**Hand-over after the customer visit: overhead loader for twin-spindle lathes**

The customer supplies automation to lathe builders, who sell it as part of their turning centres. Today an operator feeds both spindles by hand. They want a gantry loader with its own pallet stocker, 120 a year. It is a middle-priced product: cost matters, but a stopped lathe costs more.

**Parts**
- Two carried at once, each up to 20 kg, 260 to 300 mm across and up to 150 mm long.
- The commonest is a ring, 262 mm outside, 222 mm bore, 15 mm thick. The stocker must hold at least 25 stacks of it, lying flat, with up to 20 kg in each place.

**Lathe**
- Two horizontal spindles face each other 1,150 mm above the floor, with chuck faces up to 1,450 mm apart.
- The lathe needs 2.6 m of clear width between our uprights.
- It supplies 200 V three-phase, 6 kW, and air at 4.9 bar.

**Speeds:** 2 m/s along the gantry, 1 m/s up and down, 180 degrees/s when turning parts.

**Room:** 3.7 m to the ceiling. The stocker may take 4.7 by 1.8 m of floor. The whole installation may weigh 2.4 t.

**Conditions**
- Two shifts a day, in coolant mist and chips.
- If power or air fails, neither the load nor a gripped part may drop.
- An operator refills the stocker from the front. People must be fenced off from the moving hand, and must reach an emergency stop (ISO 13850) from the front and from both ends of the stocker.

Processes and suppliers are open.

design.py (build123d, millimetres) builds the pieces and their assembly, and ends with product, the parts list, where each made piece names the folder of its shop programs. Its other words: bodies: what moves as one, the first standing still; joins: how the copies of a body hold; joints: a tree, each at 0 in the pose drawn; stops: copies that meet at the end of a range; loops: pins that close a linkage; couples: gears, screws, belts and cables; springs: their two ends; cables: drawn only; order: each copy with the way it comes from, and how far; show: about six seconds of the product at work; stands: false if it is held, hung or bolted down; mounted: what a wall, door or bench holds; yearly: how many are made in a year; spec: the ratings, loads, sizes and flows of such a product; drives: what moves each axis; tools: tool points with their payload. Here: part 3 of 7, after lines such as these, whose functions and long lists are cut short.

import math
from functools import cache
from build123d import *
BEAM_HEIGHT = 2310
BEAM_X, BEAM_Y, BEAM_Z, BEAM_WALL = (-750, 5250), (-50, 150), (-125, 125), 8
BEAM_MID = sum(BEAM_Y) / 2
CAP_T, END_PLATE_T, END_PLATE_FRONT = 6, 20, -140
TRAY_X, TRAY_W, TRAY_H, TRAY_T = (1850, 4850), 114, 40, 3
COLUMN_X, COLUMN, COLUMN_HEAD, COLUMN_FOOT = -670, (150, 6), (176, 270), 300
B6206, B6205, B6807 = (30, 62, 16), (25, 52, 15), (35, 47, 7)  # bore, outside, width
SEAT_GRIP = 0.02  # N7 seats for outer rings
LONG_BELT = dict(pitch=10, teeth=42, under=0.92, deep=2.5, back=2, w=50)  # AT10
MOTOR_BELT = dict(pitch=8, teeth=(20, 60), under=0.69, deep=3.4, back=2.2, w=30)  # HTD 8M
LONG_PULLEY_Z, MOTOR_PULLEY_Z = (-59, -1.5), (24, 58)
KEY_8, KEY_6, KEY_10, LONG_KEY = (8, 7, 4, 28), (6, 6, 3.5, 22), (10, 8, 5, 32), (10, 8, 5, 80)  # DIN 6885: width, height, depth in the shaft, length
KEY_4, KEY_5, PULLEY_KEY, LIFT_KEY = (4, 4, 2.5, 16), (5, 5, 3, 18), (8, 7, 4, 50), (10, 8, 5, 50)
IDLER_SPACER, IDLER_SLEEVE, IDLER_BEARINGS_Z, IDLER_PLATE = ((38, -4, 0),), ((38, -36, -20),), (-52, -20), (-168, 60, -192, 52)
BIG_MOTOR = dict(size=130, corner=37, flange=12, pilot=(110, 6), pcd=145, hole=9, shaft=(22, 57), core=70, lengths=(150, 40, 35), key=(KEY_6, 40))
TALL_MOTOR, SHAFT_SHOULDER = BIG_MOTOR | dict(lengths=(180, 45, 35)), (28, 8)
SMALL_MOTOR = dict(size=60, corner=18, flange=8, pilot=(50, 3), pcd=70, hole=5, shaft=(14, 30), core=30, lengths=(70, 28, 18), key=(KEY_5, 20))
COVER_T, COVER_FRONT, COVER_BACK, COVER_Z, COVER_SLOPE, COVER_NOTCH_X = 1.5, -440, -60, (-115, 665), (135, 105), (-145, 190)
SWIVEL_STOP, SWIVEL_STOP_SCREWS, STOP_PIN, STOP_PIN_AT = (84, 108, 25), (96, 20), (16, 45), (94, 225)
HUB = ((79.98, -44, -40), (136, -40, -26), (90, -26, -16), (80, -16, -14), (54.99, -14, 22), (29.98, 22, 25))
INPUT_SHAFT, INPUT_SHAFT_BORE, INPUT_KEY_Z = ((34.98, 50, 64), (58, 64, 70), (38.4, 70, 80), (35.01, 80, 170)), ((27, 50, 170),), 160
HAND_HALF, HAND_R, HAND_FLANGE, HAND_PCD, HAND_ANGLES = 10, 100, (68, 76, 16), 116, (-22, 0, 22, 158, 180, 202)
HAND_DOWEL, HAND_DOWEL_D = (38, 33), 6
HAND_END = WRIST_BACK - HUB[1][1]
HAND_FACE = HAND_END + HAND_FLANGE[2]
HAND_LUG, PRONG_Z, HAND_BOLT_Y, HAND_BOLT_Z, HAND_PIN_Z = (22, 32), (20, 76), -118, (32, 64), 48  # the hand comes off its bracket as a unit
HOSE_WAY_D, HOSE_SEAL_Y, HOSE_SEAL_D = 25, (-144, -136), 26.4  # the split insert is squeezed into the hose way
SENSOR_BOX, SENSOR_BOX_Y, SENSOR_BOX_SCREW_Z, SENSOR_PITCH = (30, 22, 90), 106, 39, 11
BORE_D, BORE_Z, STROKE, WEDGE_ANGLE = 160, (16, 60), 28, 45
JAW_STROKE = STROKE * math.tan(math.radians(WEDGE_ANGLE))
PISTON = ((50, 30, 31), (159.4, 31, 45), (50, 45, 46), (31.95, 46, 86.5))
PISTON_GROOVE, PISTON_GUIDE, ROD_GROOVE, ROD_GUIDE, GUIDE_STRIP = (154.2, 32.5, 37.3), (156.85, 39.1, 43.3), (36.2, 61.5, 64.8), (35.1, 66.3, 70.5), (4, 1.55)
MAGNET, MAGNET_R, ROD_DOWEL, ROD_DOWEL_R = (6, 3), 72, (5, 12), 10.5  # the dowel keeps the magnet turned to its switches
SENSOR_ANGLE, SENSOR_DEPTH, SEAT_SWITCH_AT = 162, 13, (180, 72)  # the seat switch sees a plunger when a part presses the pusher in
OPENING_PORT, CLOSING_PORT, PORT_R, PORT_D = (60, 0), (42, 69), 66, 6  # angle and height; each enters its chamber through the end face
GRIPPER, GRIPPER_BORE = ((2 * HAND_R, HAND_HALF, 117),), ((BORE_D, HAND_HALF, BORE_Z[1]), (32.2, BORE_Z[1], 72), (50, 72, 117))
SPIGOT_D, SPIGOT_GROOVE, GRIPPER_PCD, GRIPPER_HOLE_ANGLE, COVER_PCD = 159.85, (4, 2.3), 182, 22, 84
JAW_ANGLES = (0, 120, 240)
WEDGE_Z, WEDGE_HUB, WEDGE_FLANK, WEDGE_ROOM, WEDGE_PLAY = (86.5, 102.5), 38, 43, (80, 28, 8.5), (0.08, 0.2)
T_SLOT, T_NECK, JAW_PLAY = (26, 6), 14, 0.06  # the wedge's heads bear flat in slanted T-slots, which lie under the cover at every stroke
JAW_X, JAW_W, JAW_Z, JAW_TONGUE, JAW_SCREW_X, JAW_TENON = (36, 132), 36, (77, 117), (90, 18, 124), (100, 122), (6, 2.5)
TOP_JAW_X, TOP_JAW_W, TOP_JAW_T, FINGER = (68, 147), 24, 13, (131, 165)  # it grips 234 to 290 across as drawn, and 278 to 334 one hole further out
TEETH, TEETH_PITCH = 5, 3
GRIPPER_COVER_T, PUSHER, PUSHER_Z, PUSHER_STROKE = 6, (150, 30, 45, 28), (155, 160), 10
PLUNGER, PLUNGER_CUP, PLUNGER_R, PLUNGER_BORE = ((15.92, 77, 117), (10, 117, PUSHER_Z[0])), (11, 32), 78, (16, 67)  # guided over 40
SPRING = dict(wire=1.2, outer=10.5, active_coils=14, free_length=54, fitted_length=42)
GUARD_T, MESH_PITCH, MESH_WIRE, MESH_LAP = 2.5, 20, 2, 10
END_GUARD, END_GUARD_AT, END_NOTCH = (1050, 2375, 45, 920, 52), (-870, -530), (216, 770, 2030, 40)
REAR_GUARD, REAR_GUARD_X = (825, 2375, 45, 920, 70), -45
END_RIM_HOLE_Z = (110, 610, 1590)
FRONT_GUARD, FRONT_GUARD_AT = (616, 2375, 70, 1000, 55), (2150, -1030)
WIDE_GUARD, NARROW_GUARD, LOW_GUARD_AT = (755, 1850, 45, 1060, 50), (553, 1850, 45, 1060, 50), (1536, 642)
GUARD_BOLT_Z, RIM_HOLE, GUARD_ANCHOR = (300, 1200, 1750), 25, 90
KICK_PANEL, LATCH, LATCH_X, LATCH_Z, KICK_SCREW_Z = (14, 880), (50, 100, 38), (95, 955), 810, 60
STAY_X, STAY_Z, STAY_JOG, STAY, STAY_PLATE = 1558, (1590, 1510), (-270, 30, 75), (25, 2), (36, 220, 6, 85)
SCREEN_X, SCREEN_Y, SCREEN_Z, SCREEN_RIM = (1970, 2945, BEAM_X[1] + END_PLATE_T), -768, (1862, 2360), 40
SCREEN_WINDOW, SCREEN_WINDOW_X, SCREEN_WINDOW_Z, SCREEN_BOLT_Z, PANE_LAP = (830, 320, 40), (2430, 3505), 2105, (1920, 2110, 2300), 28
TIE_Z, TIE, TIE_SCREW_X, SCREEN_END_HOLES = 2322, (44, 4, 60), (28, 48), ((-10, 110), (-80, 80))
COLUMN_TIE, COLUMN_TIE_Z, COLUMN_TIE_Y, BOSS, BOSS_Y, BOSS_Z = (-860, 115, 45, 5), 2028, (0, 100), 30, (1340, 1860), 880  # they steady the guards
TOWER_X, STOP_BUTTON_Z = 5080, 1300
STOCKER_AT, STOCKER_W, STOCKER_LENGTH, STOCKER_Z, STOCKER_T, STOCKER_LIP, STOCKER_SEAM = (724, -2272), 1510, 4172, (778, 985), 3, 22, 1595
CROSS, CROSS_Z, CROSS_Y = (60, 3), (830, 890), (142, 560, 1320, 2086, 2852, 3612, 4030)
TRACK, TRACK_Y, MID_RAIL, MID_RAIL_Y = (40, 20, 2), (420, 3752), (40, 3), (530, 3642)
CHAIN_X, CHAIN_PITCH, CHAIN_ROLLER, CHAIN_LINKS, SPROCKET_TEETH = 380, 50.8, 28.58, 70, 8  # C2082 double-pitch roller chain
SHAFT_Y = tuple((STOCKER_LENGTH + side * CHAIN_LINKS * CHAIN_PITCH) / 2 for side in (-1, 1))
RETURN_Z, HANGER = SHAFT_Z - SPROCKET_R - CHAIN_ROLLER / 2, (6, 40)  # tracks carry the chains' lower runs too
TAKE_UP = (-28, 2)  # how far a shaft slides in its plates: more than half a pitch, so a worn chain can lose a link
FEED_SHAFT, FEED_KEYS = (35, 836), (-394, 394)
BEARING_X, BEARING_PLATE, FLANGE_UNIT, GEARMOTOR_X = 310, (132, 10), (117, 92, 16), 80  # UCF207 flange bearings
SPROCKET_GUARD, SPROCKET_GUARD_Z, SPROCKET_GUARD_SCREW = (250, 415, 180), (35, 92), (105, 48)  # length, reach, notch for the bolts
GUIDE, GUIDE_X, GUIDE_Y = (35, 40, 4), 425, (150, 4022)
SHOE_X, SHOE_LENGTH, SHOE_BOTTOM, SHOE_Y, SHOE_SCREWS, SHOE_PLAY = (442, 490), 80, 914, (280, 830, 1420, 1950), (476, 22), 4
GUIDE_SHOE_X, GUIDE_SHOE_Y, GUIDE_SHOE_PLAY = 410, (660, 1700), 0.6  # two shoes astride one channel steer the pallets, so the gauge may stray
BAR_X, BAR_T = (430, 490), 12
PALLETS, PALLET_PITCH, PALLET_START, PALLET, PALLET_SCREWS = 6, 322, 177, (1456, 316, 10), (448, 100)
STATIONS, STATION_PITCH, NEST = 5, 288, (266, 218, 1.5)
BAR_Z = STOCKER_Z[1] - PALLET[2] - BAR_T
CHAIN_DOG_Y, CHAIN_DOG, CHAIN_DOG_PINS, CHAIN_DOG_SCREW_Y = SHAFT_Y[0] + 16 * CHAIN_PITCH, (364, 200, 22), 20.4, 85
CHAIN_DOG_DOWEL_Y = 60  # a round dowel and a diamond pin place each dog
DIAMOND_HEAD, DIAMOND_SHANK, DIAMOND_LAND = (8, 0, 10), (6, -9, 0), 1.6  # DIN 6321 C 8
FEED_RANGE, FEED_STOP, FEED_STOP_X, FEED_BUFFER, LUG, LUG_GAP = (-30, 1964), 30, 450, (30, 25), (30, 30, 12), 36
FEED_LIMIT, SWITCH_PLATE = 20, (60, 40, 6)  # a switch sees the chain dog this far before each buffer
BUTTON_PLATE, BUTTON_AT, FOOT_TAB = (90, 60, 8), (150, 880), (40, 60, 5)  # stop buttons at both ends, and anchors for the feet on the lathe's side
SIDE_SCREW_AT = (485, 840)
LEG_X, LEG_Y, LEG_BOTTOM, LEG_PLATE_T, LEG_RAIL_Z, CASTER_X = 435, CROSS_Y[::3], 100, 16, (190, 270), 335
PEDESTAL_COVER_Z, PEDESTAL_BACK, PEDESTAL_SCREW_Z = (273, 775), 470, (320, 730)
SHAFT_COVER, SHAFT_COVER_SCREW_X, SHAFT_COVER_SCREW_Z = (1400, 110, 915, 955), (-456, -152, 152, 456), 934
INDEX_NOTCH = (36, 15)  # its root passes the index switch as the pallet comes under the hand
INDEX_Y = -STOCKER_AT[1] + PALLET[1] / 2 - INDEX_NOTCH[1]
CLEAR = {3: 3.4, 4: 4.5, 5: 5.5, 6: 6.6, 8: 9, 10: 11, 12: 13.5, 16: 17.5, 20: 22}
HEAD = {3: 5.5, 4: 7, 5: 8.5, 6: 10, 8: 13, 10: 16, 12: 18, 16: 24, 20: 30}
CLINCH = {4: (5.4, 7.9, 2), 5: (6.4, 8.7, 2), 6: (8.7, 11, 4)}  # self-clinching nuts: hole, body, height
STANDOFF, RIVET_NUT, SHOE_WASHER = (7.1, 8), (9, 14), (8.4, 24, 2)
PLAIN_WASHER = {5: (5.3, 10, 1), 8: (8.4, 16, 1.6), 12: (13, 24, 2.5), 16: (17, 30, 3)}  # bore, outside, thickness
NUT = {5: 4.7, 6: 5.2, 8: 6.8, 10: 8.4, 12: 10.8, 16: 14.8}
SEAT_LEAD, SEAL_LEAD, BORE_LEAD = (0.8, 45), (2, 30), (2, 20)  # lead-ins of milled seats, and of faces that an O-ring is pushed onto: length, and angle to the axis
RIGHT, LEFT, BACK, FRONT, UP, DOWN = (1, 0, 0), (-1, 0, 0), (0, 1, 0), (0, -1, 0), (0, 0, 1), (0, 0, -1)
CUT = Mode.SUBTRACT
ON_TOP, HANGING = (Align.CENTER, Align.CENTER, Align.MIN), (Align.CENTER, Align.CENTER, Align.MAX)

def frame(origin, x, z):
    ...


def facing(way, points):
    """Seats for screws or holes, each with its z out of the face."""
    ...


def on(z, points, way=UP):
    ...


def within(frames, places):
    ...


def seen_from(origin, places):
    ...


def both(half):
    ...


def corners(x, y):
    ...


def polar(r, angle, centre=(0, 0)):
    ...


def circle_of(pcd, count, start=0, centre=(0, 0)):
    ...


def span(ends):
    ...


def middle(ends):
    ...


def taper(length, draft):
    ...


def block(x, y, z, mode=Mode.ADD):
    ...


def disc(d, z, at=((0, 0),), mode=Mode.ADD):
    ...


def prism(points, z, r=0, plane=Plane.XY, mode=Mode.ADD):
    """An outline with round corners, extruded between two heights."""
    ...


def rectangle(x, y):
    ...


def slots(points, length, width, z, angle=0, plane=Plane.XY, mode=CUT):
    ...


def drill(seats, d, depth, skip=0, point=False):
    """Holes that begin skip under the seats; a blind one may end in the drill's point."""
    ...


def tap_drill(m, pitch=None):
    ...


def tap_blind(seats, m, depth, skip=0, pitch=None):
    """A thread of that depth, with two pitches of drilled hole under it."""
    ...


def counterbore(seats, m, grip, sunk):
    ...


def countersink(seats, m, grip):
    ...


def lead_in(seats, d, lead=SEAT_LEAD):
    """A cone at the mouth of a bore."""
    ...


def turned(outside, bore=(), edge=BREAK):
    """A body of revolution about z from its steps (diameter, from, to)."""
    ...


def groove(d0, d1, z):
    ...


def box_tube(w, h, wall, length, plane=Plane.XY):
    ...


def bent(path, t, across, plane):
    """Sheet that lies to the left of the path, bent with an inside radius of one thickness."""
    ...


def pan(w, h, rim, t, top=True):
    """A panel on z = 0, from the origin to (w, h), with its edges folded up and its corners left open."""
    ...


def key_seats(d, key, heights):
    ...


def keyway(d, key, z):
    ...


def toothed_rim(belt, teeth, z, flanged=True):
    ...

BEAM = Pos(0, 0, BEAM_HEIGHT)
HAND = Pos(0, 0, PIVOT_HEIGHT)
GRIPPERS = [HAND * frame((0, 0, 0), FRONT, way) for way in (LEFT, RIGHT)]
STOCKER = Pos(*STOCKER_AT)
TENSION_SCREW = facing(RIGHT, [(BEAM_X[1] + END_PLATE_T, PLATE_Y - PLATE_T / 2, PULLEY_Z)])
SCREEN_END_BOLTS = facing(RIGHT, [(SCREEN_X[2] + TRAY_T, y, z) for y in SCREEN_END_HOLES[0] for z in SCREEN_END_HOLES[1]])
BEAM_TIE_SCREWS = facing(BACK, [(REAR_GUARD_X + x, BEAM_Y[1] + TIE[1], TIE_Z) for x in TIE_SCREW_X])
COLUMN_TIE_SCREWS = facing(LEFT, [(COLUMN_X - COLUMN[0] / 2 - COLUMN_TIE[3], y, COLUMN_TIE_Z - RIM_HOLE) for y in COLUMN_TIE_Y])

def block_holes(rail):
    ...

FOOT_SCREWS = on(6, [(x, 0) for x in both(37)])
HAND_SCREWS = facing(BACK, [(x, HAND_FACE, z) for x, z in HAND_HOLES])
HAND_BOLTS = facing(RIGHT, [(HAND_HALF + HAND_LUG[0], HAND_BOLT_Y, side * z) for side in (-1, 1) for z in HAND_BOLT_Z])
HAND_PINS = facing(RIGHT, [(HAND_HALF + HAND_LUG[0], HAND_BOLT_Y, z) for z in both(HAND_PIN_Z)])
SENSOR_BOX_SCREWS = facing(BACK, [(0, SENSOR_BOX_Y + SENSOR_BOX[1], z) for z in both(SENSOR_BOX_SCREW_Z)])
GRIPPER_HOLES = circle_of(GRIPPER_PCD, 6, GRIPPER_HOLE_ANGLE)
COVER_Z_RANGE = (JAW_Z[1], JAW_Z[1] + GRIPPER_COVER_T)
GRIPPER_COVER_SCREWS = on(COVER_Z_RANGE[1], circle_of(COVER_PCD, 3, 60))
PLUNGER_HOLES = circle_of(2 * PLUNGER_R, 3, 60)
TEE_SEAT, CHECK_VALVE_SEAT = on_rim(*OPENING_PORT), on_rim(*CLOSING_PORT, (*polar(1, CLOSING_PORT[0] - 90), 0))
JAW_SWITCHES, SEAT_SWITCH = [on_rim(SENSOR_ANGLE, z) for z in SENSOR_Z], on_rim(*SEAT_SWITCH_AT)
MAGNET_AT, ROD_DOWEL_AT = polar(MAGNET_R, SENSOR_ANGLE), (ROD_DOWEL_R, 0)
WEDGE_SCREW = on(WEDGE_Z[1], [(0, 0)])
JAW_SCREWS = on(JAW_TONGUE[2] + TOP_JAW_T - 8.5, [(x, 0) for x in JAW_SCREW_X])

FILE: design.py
JAW_GROOVE_X = [middle(JAW_SCREW_X) - k * span(JAW_SCREW_X) for k in (0, 1)]
TOOTH_ROOTS = [(FINGER[0] + TEETH_PITCH / 2, FINGER[1] - k * TEETH_PITCH) for k in range(TEETH + 1)]
PUSHER_SCREWS = on(PUSHER_Z[1], PLUNGER_HOLES)


def make_hand_bracket():
    (x, z, t), pin, end = HAND_FLANGE, polar(*STOP_PIN_AT), frame((0, HAND_END, 0), RIGHT, FRONT)
    with BuildPart() as bracket:
        with BuildSketch(Plane.XZ.offset(-HAND_FACE)) as outline:
            RectangleRounded(2 * x, 2 * z, 10)
            with Locations(pin):
                Circle(STOP_PIN[0])
            fillet([v for v in outline.vertices() if math.dist((v.X, v.Y), pin) < STOP_PIN[0] + 1 and (v.X > pin[0] + 2 or v.Y > pin[1] + 2)], 8.5)
        extrude(amount=t)
        for side in (-1, 1):
            block((HAND_HALF, HAND_HALF + HAND_LUG[0]), (HAND_FACE, HAND_FACE + HAND_LUG[1]), [side * v for v in PRONG_Z])
        drill([end], round(HUB[0][0]), 5)
        lead_in([end], round(HUB[0][0]))
        drill([end], HOSE_WAY_D, t)
        drill([end * Pos(*HAND_DOWEL)], HAND_DOWEL_D + 0.02, 10)
        drill([end * Pos(*pin)], STOP_PIN[0], t)
        drill(HAND_SCREWS, CLEAR[8], t)
        drill(HAND_BOLTS, CLEAR[10], HAND_LUG[0])
        drill(HAND_PINS, 8, HAND_LUG[0])
    return bracket.part


def air_port(gripper, seat, port, face):
    """A thread M10 x 1 in the rim, and a way from it to the chamber's end face."""
    (angle, z), deep = port, HAND_R - PORT_R + 5
    drill([gripper * seat], 10, 10)
    drill([gripper * seat], tap_drill(10, 1), deep, point=True)
    drill(within([gripper], on(max(z, face), [polar(PORT_R, angle)])), PORT_D, abs(z - face))


def make_gripper_carrier():
    """The plate between the two grippers: it shuts both cylinders, and its prongs are bolted to the bracket."""
    wide, deep = SPIGOT_GROOVE
    with BuildPart() as carrier:
        with BuildSketch(Plane.YZ) as outline:
            Circle(HAND_R)
            Polygon(*rectangle((0, SENSOR_BOX_Y), both(SENSOR_BOX[2] / 2)), align=None)
            for z in (PRONG_Z, (-PRONG_Z[1], -PRONG_Z[0])):
                Polygon(*rectangle((HAND_FACE + 0.5, 0), z), align=None)
            fillet([v for v in outline.vertices() if math.hypot(v.X, v.Y) < HAND_R + 0.01], 8.5)
        extrude(amount=HAND_HALF, both=True)
        for gripper in seen_from(HAND, GRIPPERS):
            with Locations(gripper):
                disc(SPIGOT_D + 2 * wide, (HAND_HALF - deep, HAND_HALF), mode=CUT)
                disc(SPIGOT_D, (HAND_HALF - deep, BORE_Z[0]))
                disc(8, both(HAND_HALF), GRIPPER_HOLES, CUT)
            air_port(gripper, TEE_SEAT, OPENING_PORT, BORE_Z[0])
        drill(HAND_BOLTS, 10, 2 * HAND_HALF, HAND_LUG[0])
        drill(HAND_PINS, 8.02, 2 * HAND_HALF, HAND_LUG[0])
        tap_blind(SENSOR_BOX_SCREWS, 4, 10, SENSOR_BOX[1])
    return carrier.part


def make_gripper_body():
    top, (reach, wide, r) = JAW_Z[1], WEDGE_ROOM
    with BuildPart() as body:
        turned(GRIPPER, GRIPPER_BORE)
        lead_in(on(HAND_HALF, [(0, 0)], DOWN), BORE_D, BORE_LEAD)
        for d, *z in (ROD_GROOVE, ROD_GUIDE):
            groove(GRIPPER_BORE[1][0] - 1, d, z)
        for angle in JAW_ANGLES:
            way = Plane.XY.rotated((0, 0, angle))
            prism(rectangle((0, HAND_R), both(JAW_W / 2)), JAW_Z, plane=way, mode=CUT)
            prism(rectangle((0, reach), both(wide / 2)), (GRIPPER_BORE[2][1], top), r, way, CUT)
        disc(CLEAR[8], GRIPPER[0][1:], GRIPPER_HOLES, CUT)
        disc(PLUNGER_BORE[0], (PLUNGER_BORE[1], top), PLUNGER_HOLES, CUT)
        tap_blind(GRIPPER_COVER_SCREWS, 6, 13, GRIPPER_COVER_T)
        air_port(Location(), CHECK_VALVE_SEAT, CLOSING_PORT, BORE_Z[1])
        tap_blind(JAW_SWITCHES, 8, SENSOR_DEPTH + 0.5, pitch=1)
        drill([SEAT_SWITCH], 8, HAND_R - PLUNGER_R)
    return body.part


def make_piston():
    (d, _, end), (long, angle) = PISTON[-1], BORE_LEAD
    with BuildPart() as piston:
        turned(PISTON)
        with BuildSketch(Plane.XZ):
            Polygon((d / 2 - taper(2 * long, angle), end + long), (d / 2 + taper(long, angle), end - 2 * long), (d, end + long), align=None)
        revolve(axis=Axis.Z, mode=CUT)
        for root, *z in (PISTON_GROOVE, PISTON_GUIDE):
            groove(root, BORE_D + 1, z)
        tap_blind(on(end, [(0, 0)]), 10, 22)
        drill(on(end, [ROD_DOWEL_AT]), ROD_DOWEL[0], ROD_DOWEL[1] / 2 + 1)
        drill(on(PISTON[1][2], [MAGNET_AT]), MAGNET[0] + 0.1, MAGNET[1])
    return piston.part


def flank(z, inward=0):
    """The place (x, z) of a T-slot's floor at a height, or of a face that lies so far inside it."""
    return (WEDGE_FLANK + taper(JAW_Z[1] - z, WEDGE_ANGLE) - inward / math.cos(math.radians(WEDGE_ANGLE)), z)


def slant(z, inner, outer):
    return [flank(z[0], inner), flank(z[0], outer), flank(z[1], outer), flank(z[1], inner)]


def make_wedge():
    z, (play, side_play), (wide, thick) = WEDGE_Z, WEDGE_PLAY, T_SLOT
    with BuildPart() as wedge:
        with BuildSketch(Plane.XY.offset(z[0])) as outline:
            Circle(WEDGE_HUB / 2)
            with PolarLocations(WEDGE_HUB / 2, len(JAW_ANGLES)):
                Rectangle(WEDGE_HUB, T_NECK - 2 * side_play)
            fillet([v for v in outline.vertices() if math.hypot(v.X, v.Y) < WEDGE_HUB / 2 + 1], 6.5)
        extrude(amount=span(z))
        for angle in JAW_ANGLES:
            side = Plane.XZ.rotated((0, 0, angle))
            prism([(0, z[0]), flank(z[0], play), flank(z[1], play), (0, z[1])], both(T_NECK / 2 - side_play), plane=side)
            prism(slant(z, thick - play, play), both(wide / 2 - side_play), plane=side)
        countersink(WEDGE_SCREW, 10, span(z))
        drill(on(z[0], [ROD_DOWEL_AT], DOWN), ROD_DOWEL[0] + 0.1, ROD_DOWEL[1] / 2 + 0.5)
    return wedge.part


def make_master_jaw():
    (heel, tongue, top), (tenon, high) = JAW_TONGUE, JAW_TENON
    with BuildPart() as jaw:
        block(JAW_X, both(JAW_W / 2 - JAW_PLAY), (JAW_Z[0] + JAW_PLAY, JAW_Z[1] - JAW_PLAY))
        block((heel, JAW_X[1]), both(tongue / 2), (JAW_Z[0] + 1, top))
        block([JAW_GROOVE_X[0] + x for x in both(tenon / 2 - 0.03)], both(tongue / 2), (top, top + high))
        prism(slant(JAW_Z, T_SLOT[1], 0), both(T_SLOT[0] / 2), plane=Plane.XZ, mode=CUT)
        prism(slant(JAW_Z, span(JAW_Z), 0), both(T_NECK / 2), plane=Plane.XZ, mode=CUT)
        tap_blind(JAW_SCREWS, 8, 18, TOP_JAW_T - 8.5)
    return jaw.part


def make_top_jaw():
    """A cross groove sets it on the master jaw's tenon in either place; its teeth are sharp."""
    base, (tenon, high), half = JAW_TONGUE[2], JAW_TENON, TEETH_PITCH / 2
    with BuildPart() as jaw:
        block(TOP_JAW_X, both(TOP_JAW_W / 2), (base, base + TOP_JAW_T))
        block((FINGER[0], TOP_JAW_X[1]), both(TOP_JAW_W / 2), (base, FINGER[1]))
        for x, z in TOOTH_ROOTS:
            prism([(x, z), (x - half, z + half), (x - half, z - half)], both(TOP_JAW_W), plane=Plane.XZ, mode=CUT)
        for x in JAW_GROOVE_X:
            block((x - tenon / 2, x + tenon / 2), both(TOP_JAW_W), (base, base + high + 0.3), CUT)
        counterbore([*JAW_SCREWS, Pos(-span(JAW_SCREW_X)) * JAW_SCREWS[0]], 8, TOP_JAW_T - 8.5, 8.5)
    return jaw.part


def make_gripper_cover():
    d, start = GRIPPER[0][0], JAW_TONGUE[0] - JAW_STROKE / 2 - 2
    with BuildPart() as cover:
        disc(d, COVER_Z_RANGE)
        for angle in JAW_ANGLES:
            prism(rectangle((start, d), both(JAW_TONGUE[1] / 2 + 0.5)), COVER_Z_RANGE, 1, Plane.XY.rotated((0, 0, angle)), CUT)
        disc(CLEAR[8], COVER_Z_RANGE, GRIPPER_HOLES, CUT)
        drill(GRIPPER_COVER_SCREWS, CLEAR[6], GRIPPER_COVER_T)
        disc(CLEAR[10], COVER_Z_RANGE, PLUNGER_HOLES, CUT)
        disc(6, COVER_Z_RANGE, mode=CUT)  # for the grease nipple
    return cover.part


def make_pusher():
    reach, arm, outside, inside = PUSHER
    with BuildPart() as pusher:
        with BuildSketch(Plane.XY.offset(PUSHER_Z[0])) as outline:
            Circle(outside)
            with PolarLocations(reach / 2, 3, 60):
                SlotOverall(reach, arm)
            fillet([v for v in outline.vertices() if math.hypot(v.X, v.Y) < outside + 1], 8)
            Circle(inside, mode=CUT)
        extrude(amount=span(PUSHER_Z))
        countersink(PUSHER_SCREWS, 5, span(PUSHER_Z))
    return pusher.part


def make_plunger():
    with BuildPart() as plunger:
        turned(PLUNGER)
        drill(on(PLUNGER[0][1], [(0, 0)], DOWN), *PLUNGER_CUP)
        tap_blind(on(PLUNGER[-1][2], [(0, 0)]), 5, 10)
    return plunger.part


def make_pusher_spring():
    with BuildPart() as spring:
        disc(SPRING["outer"], (0, SPRING["fitted_length"]))
        disc(SPRING["outer"] - 2 * SPRING["wire"], (0, SPRING["fitted_length"]), mode=CUT)
    return spring.part


# ---------------------------------------------------------------- guards and screen

END_GUARD_SEAT = frame((*END_GUARD_AT, 0), BACK, RIGHT)
REAR_GUARD_Y = END_GUARD_AT[1] + END_GUARD[0]
REAR_GUARD_SEAT = frame((REAR_GUARD_X, REAR_GUARD_Y, 0), LEFT, BACK)
FRONT_GUARD_SEAT = frame((*FRONT_GUARD_AT, 0), LEFT, BACK)
WIDE_GUARD_SEAT = frame((*LOW_GUARD_AT, 0), BACK, RIGHT)
NARROW_GUARD_SEAT = WIDE_GUARD_SEAT * Pos(WIDE_GUARD[0], 0, 0)
SCREEN_SEATS = [frame((x, SCREEN_Y, SCREEN_Z[0]), LEFT, BACK) for x in SCREEN_X[1:]]
CORNER_BOLTS = facing(FRONT, [(END_GUARD_AT[0] + RIM_HOLE, REAR_GUARD_Y - GUARD_T, z) for z in GUARD_BOLT_Z])
LOW_BOLTS = facing(FRONT, [(LOW_GUARD_AT[0] + RIM_HOLE, LOW_GUARD_AT[1] + WIDE_GUARD[0] - GUARD_T, z) for z in GUARD_BOLT_Z])
SCREEN_BOLTS = facing(LEFT, [(SCREEN_X[1] - GUARD_T, SCREEN_Y + RIM_HOLE, z) for z in SCREEN_BOLT_Z])
SCREEN_CORNER_BOLTS = facing(LEFT, [(SCREEN_X[2] - GUARD_T, SCREEN_Y + RIM_HOLE, z) for z in SCREEN_BOLT_Z])
STAY_ENDS = [frame((STAY_X, LOW_GUARD_AT[1], STAY_Z[0]), RIGHT, FRONT), frame((STAY_X, FRONT_GUARD_AT[1] + GUARD_T, STAY_Z[1]), LEFT, BACK)]
STAY_SCREWS = on(-GUARD_T, [(0, y) for y in both(STAY_PLATE[3])], DOWN)
TIE_SCREWS = facing(LEFT, [(FRONT_GUARD_AT[0] - GUARD_T, FRONT_GUARD_AT[1] + y, TIE_Z) for y in (25, 55)])
TIE_SCREWS += facing(BACK, [(FRONT_GUARD_AT[0] + x, SCREEN_Y + GUARD_T, TIE_Z) for x in TIE_SCREW_X])
TIE_BOLTS = facing(FRONT, [(END_GUARD_AT[0] + RIM_HOLE, END_GUARD_AT[1], COLUMN_TIE_Z - RIM_HOLE)]) + facing(LEFT, [(REAR_GUARD_X - GUARD_T, REAR_GUARD_Y + RIM_HOLE, TIE_Z)])
BOSS_SCREWS = facing(RIGHT, [(LOW_GUARD_AT[0] + GUARD_T, y, BOSS_Z) for y in BOSS_Y])
BOSS_LENGTH = LOW_GUARD_AT[0] - STOCKER_AT[0] - STOCKER_W / 2
STOP_BUTTON = frame((FRONT_GUARD_AT[0], FRONT_GUARD_AT[1] + FRONT_GUARD[2] / 2 + 2, STOP_BUTTON_Z), UP, RIGHT)
TOWER = Pos(TOWER_X, SCREEN_Y + RIM_HOLE - 3, SCREEN_Z[1])
LATCHES = [frame((x, LATCH_Z, -COVER_T), LEFT, DOWN) for x in LATCH_X]
LATCH_SCREWS = within(LATCHES, on(3, [(0, y) for y in both(LATCH[2])]))
KICK_SCREWS = on(-COVER_T, [(x, KICK_SCREW_Z) for x in LATCH_X], DOWN)
PANES = [frame((x, SCREEN_Y + GUARD_T, SCREEN_WINDOW_Z), LEFT, BACK) for x in SCREEN_WINDOW_X]
PANE_Z = (STANDOFF[1] - GUARD_T, STANDOFF[1] - GUARD_T + 4)
PANE_SCREWS = on(PANE_Z[1], [(x, y) for x in (-400, 0, 400) for y in both(SCREEN_WINDOW[1] / 2 + PANE_LAP - 11)])


def guard_anchors(size):
    return facing(BACK, [(x, GUARD_T, RIM_HOLE + 2) for x in (GUARD_ANCHOR, size[0] - GUARD_ANCHOR)])


def window(size):
    w, h, _, sill, edge = size
    return (edge, w - edge), (sill, h - edge)


def guard(size, seat, bolts):
    """A folded panel with a window for its mesh; bolts are given where the guard stands."""
    with BuildPart() as panel:
        pan(*size[:3], GUARD_T)
        prism(rectangle(*window(size)), (0, GUARD_T), 5, mode=CUT)
        drill(guard_anchors(size), CLEAR[10], GUARD_T)
        drill(seen_from(seat, bolts), CLEAR[6], 2 * GUARD_T)
    return panel.part


def make_end_guard():
    (x0, x1), (sill, top), (left, right, low, edge) = *window(END_GUARD), END_NOTCH
    with BuildPart() as panel:
        pan(*END_GUARD[:3], GUARD_T, top=False)
        prism(rectangle((left, right), (low, END_GUARD[1] + 10)), (0, GUARD_T), 5, mode=CUT)
        outline = [(x0, sill), (x1, sill), (x1, top), (right + edge, top), (right + edge, low - edge), (left - edge, low - edge), (left - edge, top), (x0, top)]
        prism(outline, (0, GUARD_T), 5, mode=CUT)
        drill(guard_anchors(END_GUARD), CLEAR[10], GUARD_T)
        drill(seen_from(END_GUARD_SEAT, CORNER_BOLTS + TIE_BOLTS[:1]), CLEAR[6], GUARD_T)
        drill(facing(LEFT, [(0, z, RIM_HOLE) for z in END_RIM_HOLE_Z]), CLEAR[8], GUARD_T)
        drill(KICK_SCREWS, CLINCH[4][0], GUARD_T, COVER_T)
        drill(LATCH_SCREWS, CLINCH[4][0], GUARD_T, COVER_T + 3)
        prism(rectangle((x0 + 110, x1 - 110), (KICK_SCREW_Z + 60, LATCH_Z - 30)), (0, GUARD_T), 15, mode=CUT)  # service opening
    return panel.part


def make_kick_panel():
    with BuildPart() as panel:
        prism(rectangle((KICK_PANEL[0], END_GUARD[0] - KICK_PANEL[0]), KICK_PANEL), (-COVER_T, 0), 4)
        drill(KICK_SCREWS, CLEAR[4], COVER_T)
        drill(LATCH_SCREWS, CLEAR[4], COVER_T, 3)
    return panel.part


def make_rear_guard():
    return guard(REAR_GUARD, REAR_GUARD_SEAT, CORNER_BOLTS + TIE_BOLTS[1:])


def make_front_guard():
    with BuildPart() as panel:
        add(guard(FRONT_GUARD, FRONT_GUARD_SEAT, within(STAY_ENDS[1:], STAY_SCREWS) + TIE_SCREWS[:2]))
        drill(seen_from(FRONT_GUARD_SEAT, within([STOP_BUTTON], FOOT_SCREWS)), CLINCH[5][0], GUARD_T, 6)
        drill(seen_from(FRONT_GUARD_SEAT, [STOP_BUTTON]), 12, GUARD_T)
    return panel.part


def make_wide_guard():
    return guard(WIDE_GUARD, WIDE_GUARD_SEAT, LOW_BOLTS + within(STAY_ENDS[:1], STAY_SCREWS) + BOSS_SCREWS[:1])


def make_narrow_guard():
    return guard(NARROW_GUARD, NARROW_GUARD_SEAT, LOW_BOLTS + BOSS_SCREWS[1:])


def make_guard_boss():
    with BuildPart() as boss:
        Box(BOSS, BOSS, BOSS_LENGTH, align=HANGING)
        tap_blind([Location()], 6, 14)
    return boss.part


def make_column_tie():
    (left, back, deep, t), top = COLUMN_TIE, COLUMN_TIE_Z
    right, front = COLUMN_X - COLUMN[0] / 2, END_GUARD_AT[1] + GUARD_T
    with BuildPart() as tie:
        bent([(right, top - deep), (right, top), (left, top)], t, (-back, -BEAM_MID + COLUMN[0] / 2), Plane.XZ)
        bent([(back, top), (front, top), (front, top - deep)], t, (left, END_GUARD_AT[0] + END_GUARD[2]), Plane.YZ)
        prism([(left, back), (left, front + 3 * t), (END_GUARD_AT[0] + END_GUARD[2], front + 3 * t), (right - 2 * t, BEAM_MID - COLUMN[0] / 2), (right - 2 * t, back)], (top - t, top))
        drill(COLUMN_TIE_SCREWS, CLEAR[6], t)
        drill(TIE_BOLTS[:1], CLEAR[6], t, GUARD_T)
    return tie.part


def make_beam_tie():
    w, t, foot = TIE
    with BuildPart() as tie:
        bent([(REAR_GUARD_X, REAR_GUARD_Y + REAR_GUARD[2]), (REAR_GUARD_X, BEAM_Y[1]), (REAR_GUARD_X + foot, BEAM_Y[1])], t, (TIE_Z - w / 2, TIE_Z + w / 2), Plane.XY)
        drill(BEAM_TIE_SCREWS, CLEAR[6], t)
        drill(TIE_BOLTS[1:], CLEAR[6], t, GUARD_T)
    return tie.part


def stay_line():
    """The stay's middle line in its own plane: along from the low guard, and up."""
    at, angle, _ = STAY_JOG
    drop, start = STAY_Z[0] - STAY_Z[1], LOW_GUARD_AT[1] - STAY_PLATE[2]
    jog = start - at - 550
    return [(0, 0), (jog, 0), (jog + drop / math.tan(math.radians(angle)), -drop), (start - FRONT_GUARD_AT[1] - GUARD_T - STAY_PLATE[2], -drop)]


def make_stay():
    with BuildPart() as stay:
        with BuildLine(Plane.XZ):
            FilletPolyline(*stay_line(), radius=STAY_JOG[2])
        with BuildSketch(Plane.YZ):
            Circle(STAY[0] / 2)
            Circle(STAY[0] / 2 - STAY[1], mode=CUT)
        sweep()
    return stay.part


def make_stay_plate():
    w, long, t, _ = STAY_PLATE
    with BuildPart() as plate:
        prism(rectangle(both(w / 2), both(long / 2)), (0, t), 4)
        drill(STAY_SCREWS, 6, t, GUARD_T)
        disc(8, (0, t), mode=CUT)  # vent
    return plate.part


def screen_panel(k, bolts):
    seat, pane = SCREEN_SEATS[k], SCREEN_SEATS[k].inverse() * PANES[k]
    x, y, _ = pane.position
    w, h, r = SCREEN_WINDOW
    with BuildPart() as panel:
        pan(span(SCREEN_X[k:]), span(SCREEN_Z), SCREEN_RIM, GUARD_T)
        prism(rectangle((x - w / 2, x + w / 2), (y - h / 2, y + h / 2)), (0, GUARD_T), r, mode=CUT)
        drill(within([pane], PANE_SCREWS), STANDOFF[0], GUARD_T, PANE_Z[1])
        drill(seen_from(seat, bolts), CLEAR[6], 2 * GUARD_T)
    return panel.part


def make_left_screen():
    return screen_panel(0, SCREEN_BOLTS + TIE_SCREWS[2:])


def make_right_screen():
    with BuildPart() as panel:
        add(screen_panel(1, SCREEN_BOLTS + SCREEN_CORNER_BOLTS))
        drill(seen_from(SCREEN_SEATS[1], [TOWER]), CLEAR[12], GUARD_T)
    return panel.part


def make_screen_end():
    low, high = (z - BEAM_HEIGHT for z in SCREEN_Z)
    outline = [(SCREEN_Y, low), (SCREEN_Y + 300, low), (BEAM_Y[1], BEAM_Z[0]), (BEAM_Y[1], BEAM_Z[1]), (END_PLATE_FRONT - 20, BEAM_Z[1]), (SCREEN_Y + 300, high), (SCREEN_Y, high)]
    with BuildPart() as end:
        prism(outline, (SCREEN_X[2], SCREEN_X[2] + TRAY_T), 5, Plane.YZ)
        drill(SCREEN_END_BOLTS, CLEAR[10], TRAY_T)
        drill(seen_from(BEAM, SCREEN_CORNER_BOLTS), CLINCH[6][0], TRAY_T, GUARD_T)
        drill(TENSION_SCREW, 30, TRAY_T, -TRAY_T)
    return end.part


SCREEN_TIE = Pos(FRONT_GUARD_AT[0], SCREEN_Y, TIE_Z)


def make_screen_tie():
    w, t, foot = TIE
    with BuildPart() as tie:
        bent([(foot, 0), (0, 0), (0, FRONT_GUARD_AT[1] - SCREEN_Y + 10)], t, both(w / 2), Plane.XY)
        drill(seen_from(SCREEN_TIE, TIE_SCREWS), CLINCH[6][0], t, GUARD_T)
    return tie.part


# ---------------------------------------------------------------- stocker

STOCKER_H = span(STOCKER_Z)
CROSS_LENGTH = STOCKER_W - 2 * STOCKER_T
STOCKER_ENDS = [STOCKER, STOCKER * Pos(0, STOCKER_LENGTH) * Rot(0, 0, 180)]

END_PANEL = frame((0, -STOCKER_T, STOCKER_Z[0]), LEFT, BACK)
SHAFT_COVER_SCREWS = facing(FRONT, [(x, -STOCKER_T, SHAFT_COVER_SCREW_Z) for x in SHAFT_COVER_SCREW_X])
BEARING_PLATE_Y = (CROSS_Y[0] + CROSS[0] / 2 - SHAFT_Y[0], CROSS_Y[1] - CROSS[0] / 2 - SHAFT_Y[0])
FLANGE_HOLES = corners(FLANGE_UNIT[1] / 2, FLANGE_UNIT[1] / 2)
LEG_FRONT = LEG_Y[0] - CROSS[0] / 2
PEDESTAL_SCREWS = facing(FRONT, [(x, LEG_FRONT - GUARD_T, z) for x in both(LEG_X) for z in PEDESTAL_SCREW_Z])
GUIDE_TOP = CROSS_Z[1] + GUIDE[1]
PALLET_Y = [PALLET_START + (k + 0.5) * PALLET_PITCH for k in range(PALLETS)]
STATION_X = [(k - (STATIONS - 1) / 2) * STATION_PITCH for k in range(STATIONS)]
SHOE_HOLES = [(SHOE_SCREWS[0], y) for y in both(SHOE_SCREWS[1])]
DOG_HOLES = [(SHOE_SCREWS[0], y) for y in both(CHAIN_DOG_SCREW_Y)]
DOG_DOWEL_HOLES = [(SHOE_SCREWS[0], y) for y in both(CHAIN_DOG_DOWEL_Y)]
SPROCKET_GUARD_HOLES = [(x, SPROCKET_GUARD_SCREW[1]) for x in both(SPROCKET_GUARD_SCREW[0])]
SPROCKET_GUARD_SCREWS = facing(LEFT, [(BEARING_X - BEARING_PLATE[1] / 2 - STOCKER_T, y, z) for y, z in SPROCKET_GUARD_HOLES])
DOG_PIN_HOLES = [(CHAIN_X, y) for y in both(CHAIN_DOG_PINS)]
INDEX_SWITCH = facing(BACK, [(0, MID_RAIL[0] / 2, INDEX_Y - MID_RAIL_Y[0])])
PALLET_SEATS = on(PALLET[2], corners(*PALLET_SCREWS))
SIDE_SCREW = on(0, [(SIDE_SCREW_AT[0] - STOCKER_SEAM / 2, SIDE_SCREW_AT[1] - STOCKER_Z[0])], DOWN)


def stocker_channel(x):
    bent([(0, STOCKER_LIP), (0, 0), (STOCKER_H, 0), (STOCKER_H, STOCKER_LIP)], STOCKER_T, x, Plane.YZ)


def make_near_side():
    with BuildPart() as side:
        stocker_channel(both(STOCKER_SEAM / 2))
        drill(SIDE_SCREW, CLEAR[6], STOCKER_T)
    return side.part


def make_far_side():
    with BuildPart() as side:
        stocker_channel(both((STOCKER_LENGTH - STOCKER_SEAM) / 2))
    return side.part


def make_end_panel():
    with BuildPart() as panel:
        stocker_channel(both(STOCKER_W / 2 - STOCKER_LIP - 0.5))
        block(both(STOCKER_W / 2), (2 * STOCKER_T, STOCKER_H - 2 * STOCKER_T), (0, STOCKER_T))
        drill(seen_from(END_PANEL, SHAFT_COVER_SCREWS), CLEAR[5], STOCKER_T)
    return panel.part


def make_shaft_cover():
    long, deep, low, high = SHAFT_COVER
    with BuildPart() as cover:
        bent([(deep, high), (0, high), (0, low)], GUARD_T, both(long / 2), Plane.YZ)
        drill(SHAFT_COVER_SCREWS, CLINCH[5][0], GUARD_T, STOCKER_T)
    return cover.part


def make_sprocket_guard():
    (long, reach, notch), (low, high), foot = SPROCKET_GUARD, SPROCKET_GUARD_Z, BEARING_X - BEARING_PLATE[1] / 2
    with BuildPart() as guard:
        bent([(foot, low), (foot, high), (reach, high), (reach, low)], STOCKER_T, both(long / 2), Plane.XZ)
        prism(rectangle(both(notch / 2), (0, BEARING_PLATE[0] / 2 - 3)), (foot - STOCKER_T, foot), 5, Plane.YZ, CUT)
        drill(SPROCKET_GUARD_SCREWS, CLEAR[6], STOCKER_T)
    return guard.part


def make_cross_member():
    with BuildPart() as member:
        box_tube(CROSS[0], CROSS[0], CROSS[1], CROSS_LENGTH)
    return member.part


def make_chain_track():
    with BuildPart() as track:
        box_tube(*TRACK, span(TRACK_Y))
    return track.part


def make_track_hanger():
    t, w = HANGER
    with BuildPart() as hanger:
        block((-t, 0), both(w / 2), (RETURN_Z - TRACK[1], CROSS_Z[0]))
    return hanger.part


def make_switch_plate():
    with BuildPart() as plate:
        Box(*SWITCH_PLATE, align=HANGING)
        drill([Location()], 12, SWITCH_PLATE[2])
    return plate.part


def make_button_plate():
    with BuildPart() as plate:
        Box(*BUTTON_PLATE, align=HANGING)
        drill(FOOT_SCREWS, 5, BUTTON_PLATE[2], 6)
    return plate.part


def make_middle_rail():
    size, wall = MID_RAIL
    with BuildPart() as rail:
        box_tube(size, size, wall, span(MID_RAIL_Y))
        drill(INDEX_SWITCH, 12, wall)
        drill(facing(FRONT, [(0, -size / 2, INDEX_Y - MID_RAIL_Y[0])]), 16, wall)
    return rail.part


def make_guide_channel():
    leg, high, t = GUIDE
    with BuildPart() as channel:
        block(both(high / 2), (0, leg), both(span(GUIDE_Y) / 2))
        block(both(high / 2 - t), (t, leg), both(span(GUIDE_Y) / 2), CUT)
    return channel.part


def make_bearing_plate():
    (high, t), shift, way = BEARING_PLATE, middle(TAKE_UP), FEED_SHAFT[0] + 2
    with BuildPart() as plate:
        prism(rectangle(BEARING_PLATE_Y, both(high / 2)), both(t / 2), 4)
        slots([(shift, 0)], way + span(TAKE_UP), way, both(t / 2))
        block((shift - way / 2, shift + way / 2), (0, high), both(t / 2), CUT)
        slots([(x + shift, y) for x, y in FLANGE_HOLES], 14 + span(TAKE_UP), 14, both(t / 2))
        disc(6, both(t / 2), SPROCKET_GUARD_HOLES, CUT)
    return plate.part


def make_tension_lug():
    with BuildPart() as lug:
        Box(*LUG, align=ON_TOP)
        disc(10, (0, LUG[2]), mode=CUT)
    return lug.part


def make_feed_shaft():
    d, long = FEED_SHAFT
    with BuildPart() as shaft:
        disc(d, both(long / 2))
        key_seats(d, KEY_10, FEED_KEYS)
        key_seats(d, LONG_KEY, [0])
    return shaft.part


def make_leg():
    bottom = LEG_BOTTOM + LEG_PLATE_T
    with BuildPart() as leg:
        box_tube(CROSS[0], CROSS[0], CROSS[1], CROSS_Z[0] - bottom)
        drill(facing(FRONT, [(0, -CROSS[0] / 2, z - bottom) for z in PEDESTAL_SCREW_Z]), RIVET_NUT[0], CROSS[1])
    return leg.part


def make_leg_rail():
    half, high = LEG_X - CROSS[0] / 2, span(LEG_RAIL_Z)
    with BuildPart() as rail:
        box_tube(CROSS[0], high, CROSS[1], 2 * half, Plane.YZ.offset(-half))
        disc(CLEAR[12], both(high / 2), [(x, 0) for x in both(CASTER_X)], CUT)
    return rail.part


def make_leg_plate():
    with BuildPart() as plate:
        Box(CROSS[0], CROSS[0], LEG_PLATE_T, align=ON_TOP)
        disc(16, (0, LEG_PLATE_T), mode=CUT)
    return plate.part


def make_pedestal_box():
    x = LEG_X + CROSS[0] / 2 + GUARD_T
    with BuildPart() as box:
        bent([(x, LEG_FRONT + 6), (x, PEDESTAL_BACK), (-x, PEDESTAL_BACK), (-x, LEG_FRONT + 6)], GUARD_T, PEDESTAL_COVER_Z, Plane.XY)
        for chain in both(CHAIN_X):
            block([chain + v for v in both(TRACK[0] / 2 + 2)], (PEDESTAL_BACK - GUARD_T, PEDESTAL_BACK), (RETURN_Z - TRACK[1] - 2, RETURN_Z), CUT)
    return box.part


def make_pedestal_front():
    with BuildPart() as panel:
        prism(rectangle(both(LEG_X + CROSS[0] / 2 - 3), PEDESTAL_COVER_Z), (-LEG_FRONT, GUARD_T - LEG_FRONT), 4, Plane.XZ)
        drill(PEDESTAL_SCREWS, CLEAR[6], GUARD_T)
    return panel.part


def make_feed_stop():
    with BuildPart() as stop:
        Box(FEED_STOP, FEED_STOP, FEED_STOP, align=HANGING)
        tap_blind([Location()], 8, 15)
    return stop.part


def make_carrier_bar():
    z = both(BAR_T / 2)
    with BuildPart() as bar:
        block(BAR_X, (PALLET_START, PALLET_START + PALLETS * PALLET_PITCH), z)
        disc(6, z, [(PALLET_SCREWS[0], y + v) for y in PALLET_Y for v in both(PALLET_SCREWS[1])], CUT)
        disc(8, z, [(x, y + v) for y in SHOE_Y + GUIDE_SHOE_Y for x, v in SHOE_HOLES] + [(x, CHAIN_DOG_Y + v) for x, v in DOG_HOLES], CUT)
        disc(8.02, z, [(x, CHAIN_DOG_Y + v) for x, v in DOG_DOWEL_HOLES], CUT)
    return bar.part


def make_slide_shoe():
    with BuildPart() as shoe:
        block(SHOE_X, both(SHOE_LENGTH / 2), (SHOE_BOTTOM, BAR_Z))
        block((SHOE_X[0], GUIDE_X + GUIDE[0] + SHOE_PLAY), both(SHOE_LENGTH / 2), (GUIDE_TOP - GUIDE[2] - 1, GUIDE_TOP), CUT)
        disc(CLEAR[8], (SHOE_BOTTOM, BAR_Z), SHOE_HOLES, CUT)
    return shoe.part


def make_guide_shoe():
    with BuildPart() as shoe:
        block((GUIDE_SHOE_X, SHOE_X[1]), both(SHOE_LENGTH / 2), (SHOE_BOTTOM, BAR_Z))
        block((GUIDE_X - GUIDE_SHOE_PLAY, GUIDE_X + GUIDE[0] + GUIDE_SHOE_PLAY), both(SHOE_LENGTH / 2), (SHOE_BOTTOM, GUIDE_TOP + 1), CUT)
        disc(CLEAR[8], (SHOE_BOTTOM, BAR_Z), SHOE_HOLES, CUT)
    return shoe.part


def make_chain_dog():
    start, long, t = CHAIN_DOG
    with BuildPart() as dog:
        block((start, BAR_X[1]), both(long / 2), (BAR_Z - t, BAR_Z))
        disc(CLEAR[8], (BAR_Z - t, BAR_Z), DOG_HOLES, CUT)
        disc(8, (BAR_Z - t, BAR_Z), DOG_DOWEL_HOLES[:1], CUT)
        disc(DIAMOND_SHANK[0], (BAR_Z - t, BAR_Z), DOG_DOWEL_HOLES[1:], CUT)
        disc(12, (BAR_Z - t, BAR_Z), DOG_PIN_HOLES, CUT)
    return dog.part


def make_pallet():
    long, wide, t = PALLET
    with BuildPart() as pallet:
        prism(rectangle(both(long / 2), both(wide / 2)), (0, t), 8)
        prism(rectangle(both(INDEX_NOTCH[0] / 2), (wide / 2 - INDEX_NOTCH[1], wide)), (0, t), 5, mode=CUT)
        with BuildSketch(Plane.XY.offset(t)):
            with GridLocations(STATION_PITCH, 0, STATIONS, 1):
                Circle(NEST[0] / 2)
                Circle(NEST[1] / 2, mode=CUT)
        extrude(amount=-NEST[2], mode=CUT)
        countersink(PALLET_SEATS, 6, t)
    return pallet.part


# ---------------------------------------------------------------- bought parts


@cache
def make_fastener(name):
    standard, size = name.split()
    if standard == "ISO4032":
        return make_nut(int(size[1:]), NUT[int(size[1:])])
    if standard == "ISO7089":
        return make_washer(PLAIN_WASHER[int(size[1:])])
    if standard == "CLINCH":
        return make_clinch_nut(int(size[1:]))
    m, length = (int(v) for v in size[1:].split("x"))
    if standard == "ISO4035":
        return make_nut(m, m / 2)
    if standard == "STANDOFF":
        return make_washer((m, *STANDOFF))
    if standard == "STUD":
        return make_plain_round(m, length)
    top, socket = m, 0.85 * m
    with BuildPart() as screw:
        disc(m, (-length, 0))
        if standard == "ISO4762":
            disc(HEAD[m], (0, m))
        elif standard == "ISO7380":
            top, socket, r = 0.55 * m, 0.6 * m, (0.95 if m < 6 else 0.875) * m
            with BuildSketch(Plane.XZ):
                Polygon((0, 0), (r, 0), (r, 0.15 * top), (0.85 * r, 0.55 * top), (0.45 * r, top), (0, top), align=None)
            revolve(axis=Axis.Z)
        elif standard == "ISO10642":
            top, socket = 0, 0.6 * m
            Cone(m / 2, 1.12 * m, 0.62 * m, align=HANGING)
        elif standard == "ISO4017":
            socket = 0
            prism(circle_of(HEAD[m] / math.cos(math.pi / 6), 6), (0, 0.64 * m))
        elif standard == "ISO4026":
            top, socket = 0, 0.5 * m
        if socket:
            prism(circle_of(1.1 * socket, 6), (top - 0.4 * m, top), mode=CUT)
    return screw.part


def make_nut(m, high):
    with BuildPart() as nut:
        prism(circle_of(HEAD[m] / math.cos(math.pi / 6), 6), (0, high))
        disc(m, (0, high), mode=CUT)
    return nut.part


def make_washer(size):
    bore, outside, t = size
    with BuildPart() as washer:
        disc(outside, (0, t))
        disc(bore, (0, t), mode=CUT)
    return washer.part


def make_clinch_nut(m):
    shank, body, high = CLINCH[m]
    with BuildPart() as nut:
        disc(body, (0, high))
        disc(shank, (-0.9, 0))
        disc(m, (-0.9, high), mode=CUT)
    return nut.part


def make_rivet_nut():
    """The bulge that it gets in setting is left off."""
    return make_washer((6, *RIVET_NUT))


def make_dowel(d, length):
    with BuildPart() as pin:
        turned(((d, 0, length),), edge=d / 10)
    return pin.part


def make_diamond_pin():
    """Its head bears on two lands along x, and is relieved along y."""
    d, *z = DIAMOND_HEAD
    relief = [(-d / 2, DIAMOND_LAND / 2), (0, 0.4 * d), (d / 2, DIAMOND_LAND / 2), (d / 2, d), (-d / 2, d)]
    with BuildPart() as pin:
        turned((DIAMOND_SHANK, DIAMOND_HEAD))
        for side in (-1, 1):
            prism([(x, side * y) for x, y in relief], z, mode=CUT)
    return pin.part


def make_plain_round(d, length):
    with BuildPart() as piece:
        disc(d, (0, length))
    return piece.part


def make_key(key):
    width, high, _, length = key
    with BuildPart() as piece:
        slots([(0, 0)], length - 0.1, width - 0.02, (0, high), 90, Plane.YZ, Mode.ADD)
    return piece.part


def make_anchor(m, grip):
    """Wedge anchor with washer and nut, as far as it stands above the floor."""
    with BuildPart() as anchor:
        disc(m, (-grip, 1.5 * m))
        disc(2.2 * m, (0, 0.2 * m))
        prism(circle_of(HEAD[m] / math.cos(math.pi / 6), 6), (0.2 * m, m))
    return anchor.part


def make_earth_lug():
    with BuildPart() as lug:
        disc(12, (0, 1))
        block((0, 22), both(3), (0, 1))
        block((12, 22), both(3), (1, 5))
        disc(CLEAR[6], (0, 1), mode=CUT)
    return lug.part


def make_bearing_ring(size, outer):
    bore, outside, width = size
    race = bore + 0.32 * (outside - bore)
    with BuildPart() as ring:
        turned(((outside if outer else race, 0, width),), ((race + 0.06 if outer else bore, 0, width),))
    return ring.part


def make_o_ring(bore, cord):
    with BuildPart() as ring:
        Torus((bore + cord) / 2, cord / 2)
    return ring.part


def make_guide_strip(outside):
    wide, t = GUIDE_STRIP
    return make_washer((outside - 2 * t, outside, wide))


def rail_section(rail, play=0):
    w, h = rail["w"] / 2 + play, rail["h"]
    half = [(w, 0), (w, 0.3 * h + play), (w - 3, 0.42 * h + play), (w - 3, 0.58 * h - play), (w, 0.7 * h - play), (w, h + play)]
    return half + [(-y, z) for y, z in half[::-1]]


def make_rail(rail, length, holes):
    with BuildPart() as piece:
        prism(rail_section(rail), (0, length), plane=Plane.YZ)
        counterbore(on(rail["seat"], [(x, 0) for x in holes]), rail["screw"], rail["seat"], rail["h"] - rail["seat"])
    return piece.part


def make_guide_block(rail):
    long, w, h = rail["block"]
    with BuildPart() as piece:
        block(both(0.36 * long), both(w / 2), (rail["under"], h))
        block(both(long / 2), both(w / 2 - 1), (rail["under"], h - 1))
        prism(rail_section(rail, 0.03), both(long), plane=Plane.YZ, mode=CUT)
        drill(on(h, block_holes(rail)), rail["screw"], rail["deep"])
    return piece.part


def fitted_key(d, key, z):
    slots([(0, z)], key[3], key[0] - 0.02, (0, d / 2 + key[1] - key[2]), 90, Plane.YZ, Mode.ADD)


def make_motor_case(motor):
    half, cut, (long, _, _), (d, _) = motor["size"] / 2, motor["corner"], motor["lengths"], motor["shaft"]
    with BuildPart() as case:
        prism(rectangle(both(half), both(half)), (-motor["flange"], 0), cut / 4)
        prism([(half, cut - half), (half, half - cut), (half - cut, half), (cut - half, half), (-half, half - cut), (-half, cut - half), (cut - half, -half), (half - cut, -half)], (-long, 0))
        turned(((motor["pilot"][0] - 0.02, -1, motor["pilot"][1]),))
        block((half - 1, 1.3 * half), both(half / 4), (-0.9 * long, -0.65 * long))  # power socket
        disc(motor["core"] + 1, (0.15 * -long - 0.7 * long, 0.15 * -long), mode=CUT)
        disc(d + 0.06, (-long, motor["pilot"][1]), mode=CUT)
        disc(motor["hole"], (-motor["flange"], 0), circle_of(motor["pcd"], 4, 45), CUT)
    return case.part


def make_motor_rotor(motor):
    (long, brake, encoder), (d, out) = motor["lengths"], motor["shaft"]
    with BuildPart() as rotor:
        disc(d, (-long - brake - encoder / 2, out))
        disc(motor["core"], (-0.85 * long + 0.1, -0.15 * long - 0.1))
        disc(motor["core"], (-long - 0.6 * brake, -long - 0.4 * brake))  # brake disc
        fitted_key(d, *motor["key"])
        if motor is not SMALL_MOTOR:
            disc(SHAFT_SHOULDER[0], (motor["pilot"][1] + 0.5, SHAFT_SHOULDER[1]))
            drill(on(out, [(0, 0)]), 8, 19)
    return rotor.part


def make_motor_brake(motor):
    long, brake, _ = motor["lengths"]
    with BuildPart() as piece:
        disc(0.9 * motor["size"], (-long - brake, -long))
        disc(motor["core"] + 2, (-long - 0.6 * brake - 0.3, -long - 0.4 * brake + 0.3), mode=CUT)
        disc(motor["shaft"][0] + 1, (-long - brake, -long), mode=CUT)
    return piece.part


def make_motor_encoder(motor):
    back, r = -sum(motor["lengths"]), 0.35 * motor["size"]
    z = (back, back + motor["lengths"][2])
    with BuildPart() as piece:
        disc(2 * r, z)
        block((0, r + 14), both(7), (middle(z) - 7, middle(z) + 7))  # socket
        disc(motor["shaft"][0] + 1, (middle(z) - 1, z[1]), mode=CUT)
    return piece.part


def make_long_pulley(idler=False):
    z = LONG_PULLEY_Z
    with BuildPart() as pulley:
        toothed_rim(LONG_BELT, LONG_BELT["teeth"], z)
        if idler:
            disc(B6206[1] - 8, z, mode=CUT)
            disc(B6206[1] - SEAT_GRIP, (z[0], IDLER_BEARINGS_Z[0] + B6206[2]), mode=CUT)
            disc(B6206[1] - SEAT_GRIP, (IDLER_BEARINGS_Z[1], z[1]), mode=CUT)
        else:
            turned(((40, z[0], 0),))
            disc(32, (z[0], z[0] + 0.6), mode=CUT)
            disc(B6206[0], (z[0], 0), mode=CUT)
            keyway(B6206[0], PULLEY_KEY, (z[0], 0))
    return pulley.part


def make_motor_pulley():
    d, z = BIG_MOTOR["shaft"][0], (SHAFT_SHOULDER[1], MOTOR_PULLEY_Z[1])
    with BuildPart() as pulley:
        toothed_rim(MOTOR_BELT, MOTOR_BELT["teeth"][0], MOTOR_PULLEY_Z)
        disc(34, z)
        disc(d + 0.02, z, mode=CUT)
        keyway(d, KEY_6, z)
    return pulley.part


def make_counter_pulley():
    z = (B6205[2], MOTOR_PULLEY_Z[1])
    with BuildPart() as pulley:
        toothed_rim(MOTOR_BELT, MOTOR_BELT["teeth"][1], MOTOR_PULLEY_Z, flanged=False)
        groove(50, 126, (MOTOR_PULLEY_Z[0] + 10, z[1]))
        disc(34, z)
        disc(B6205[0], z, mode=CUT)
        keyway(B6205[0], KEY_8, z)
    return pulley.part


WRIST_SHAFTS, PULLEY_SCREW = (SMALL_MOTOR["shaft"][0], INPUT_SHAFT[-1][0]), 6
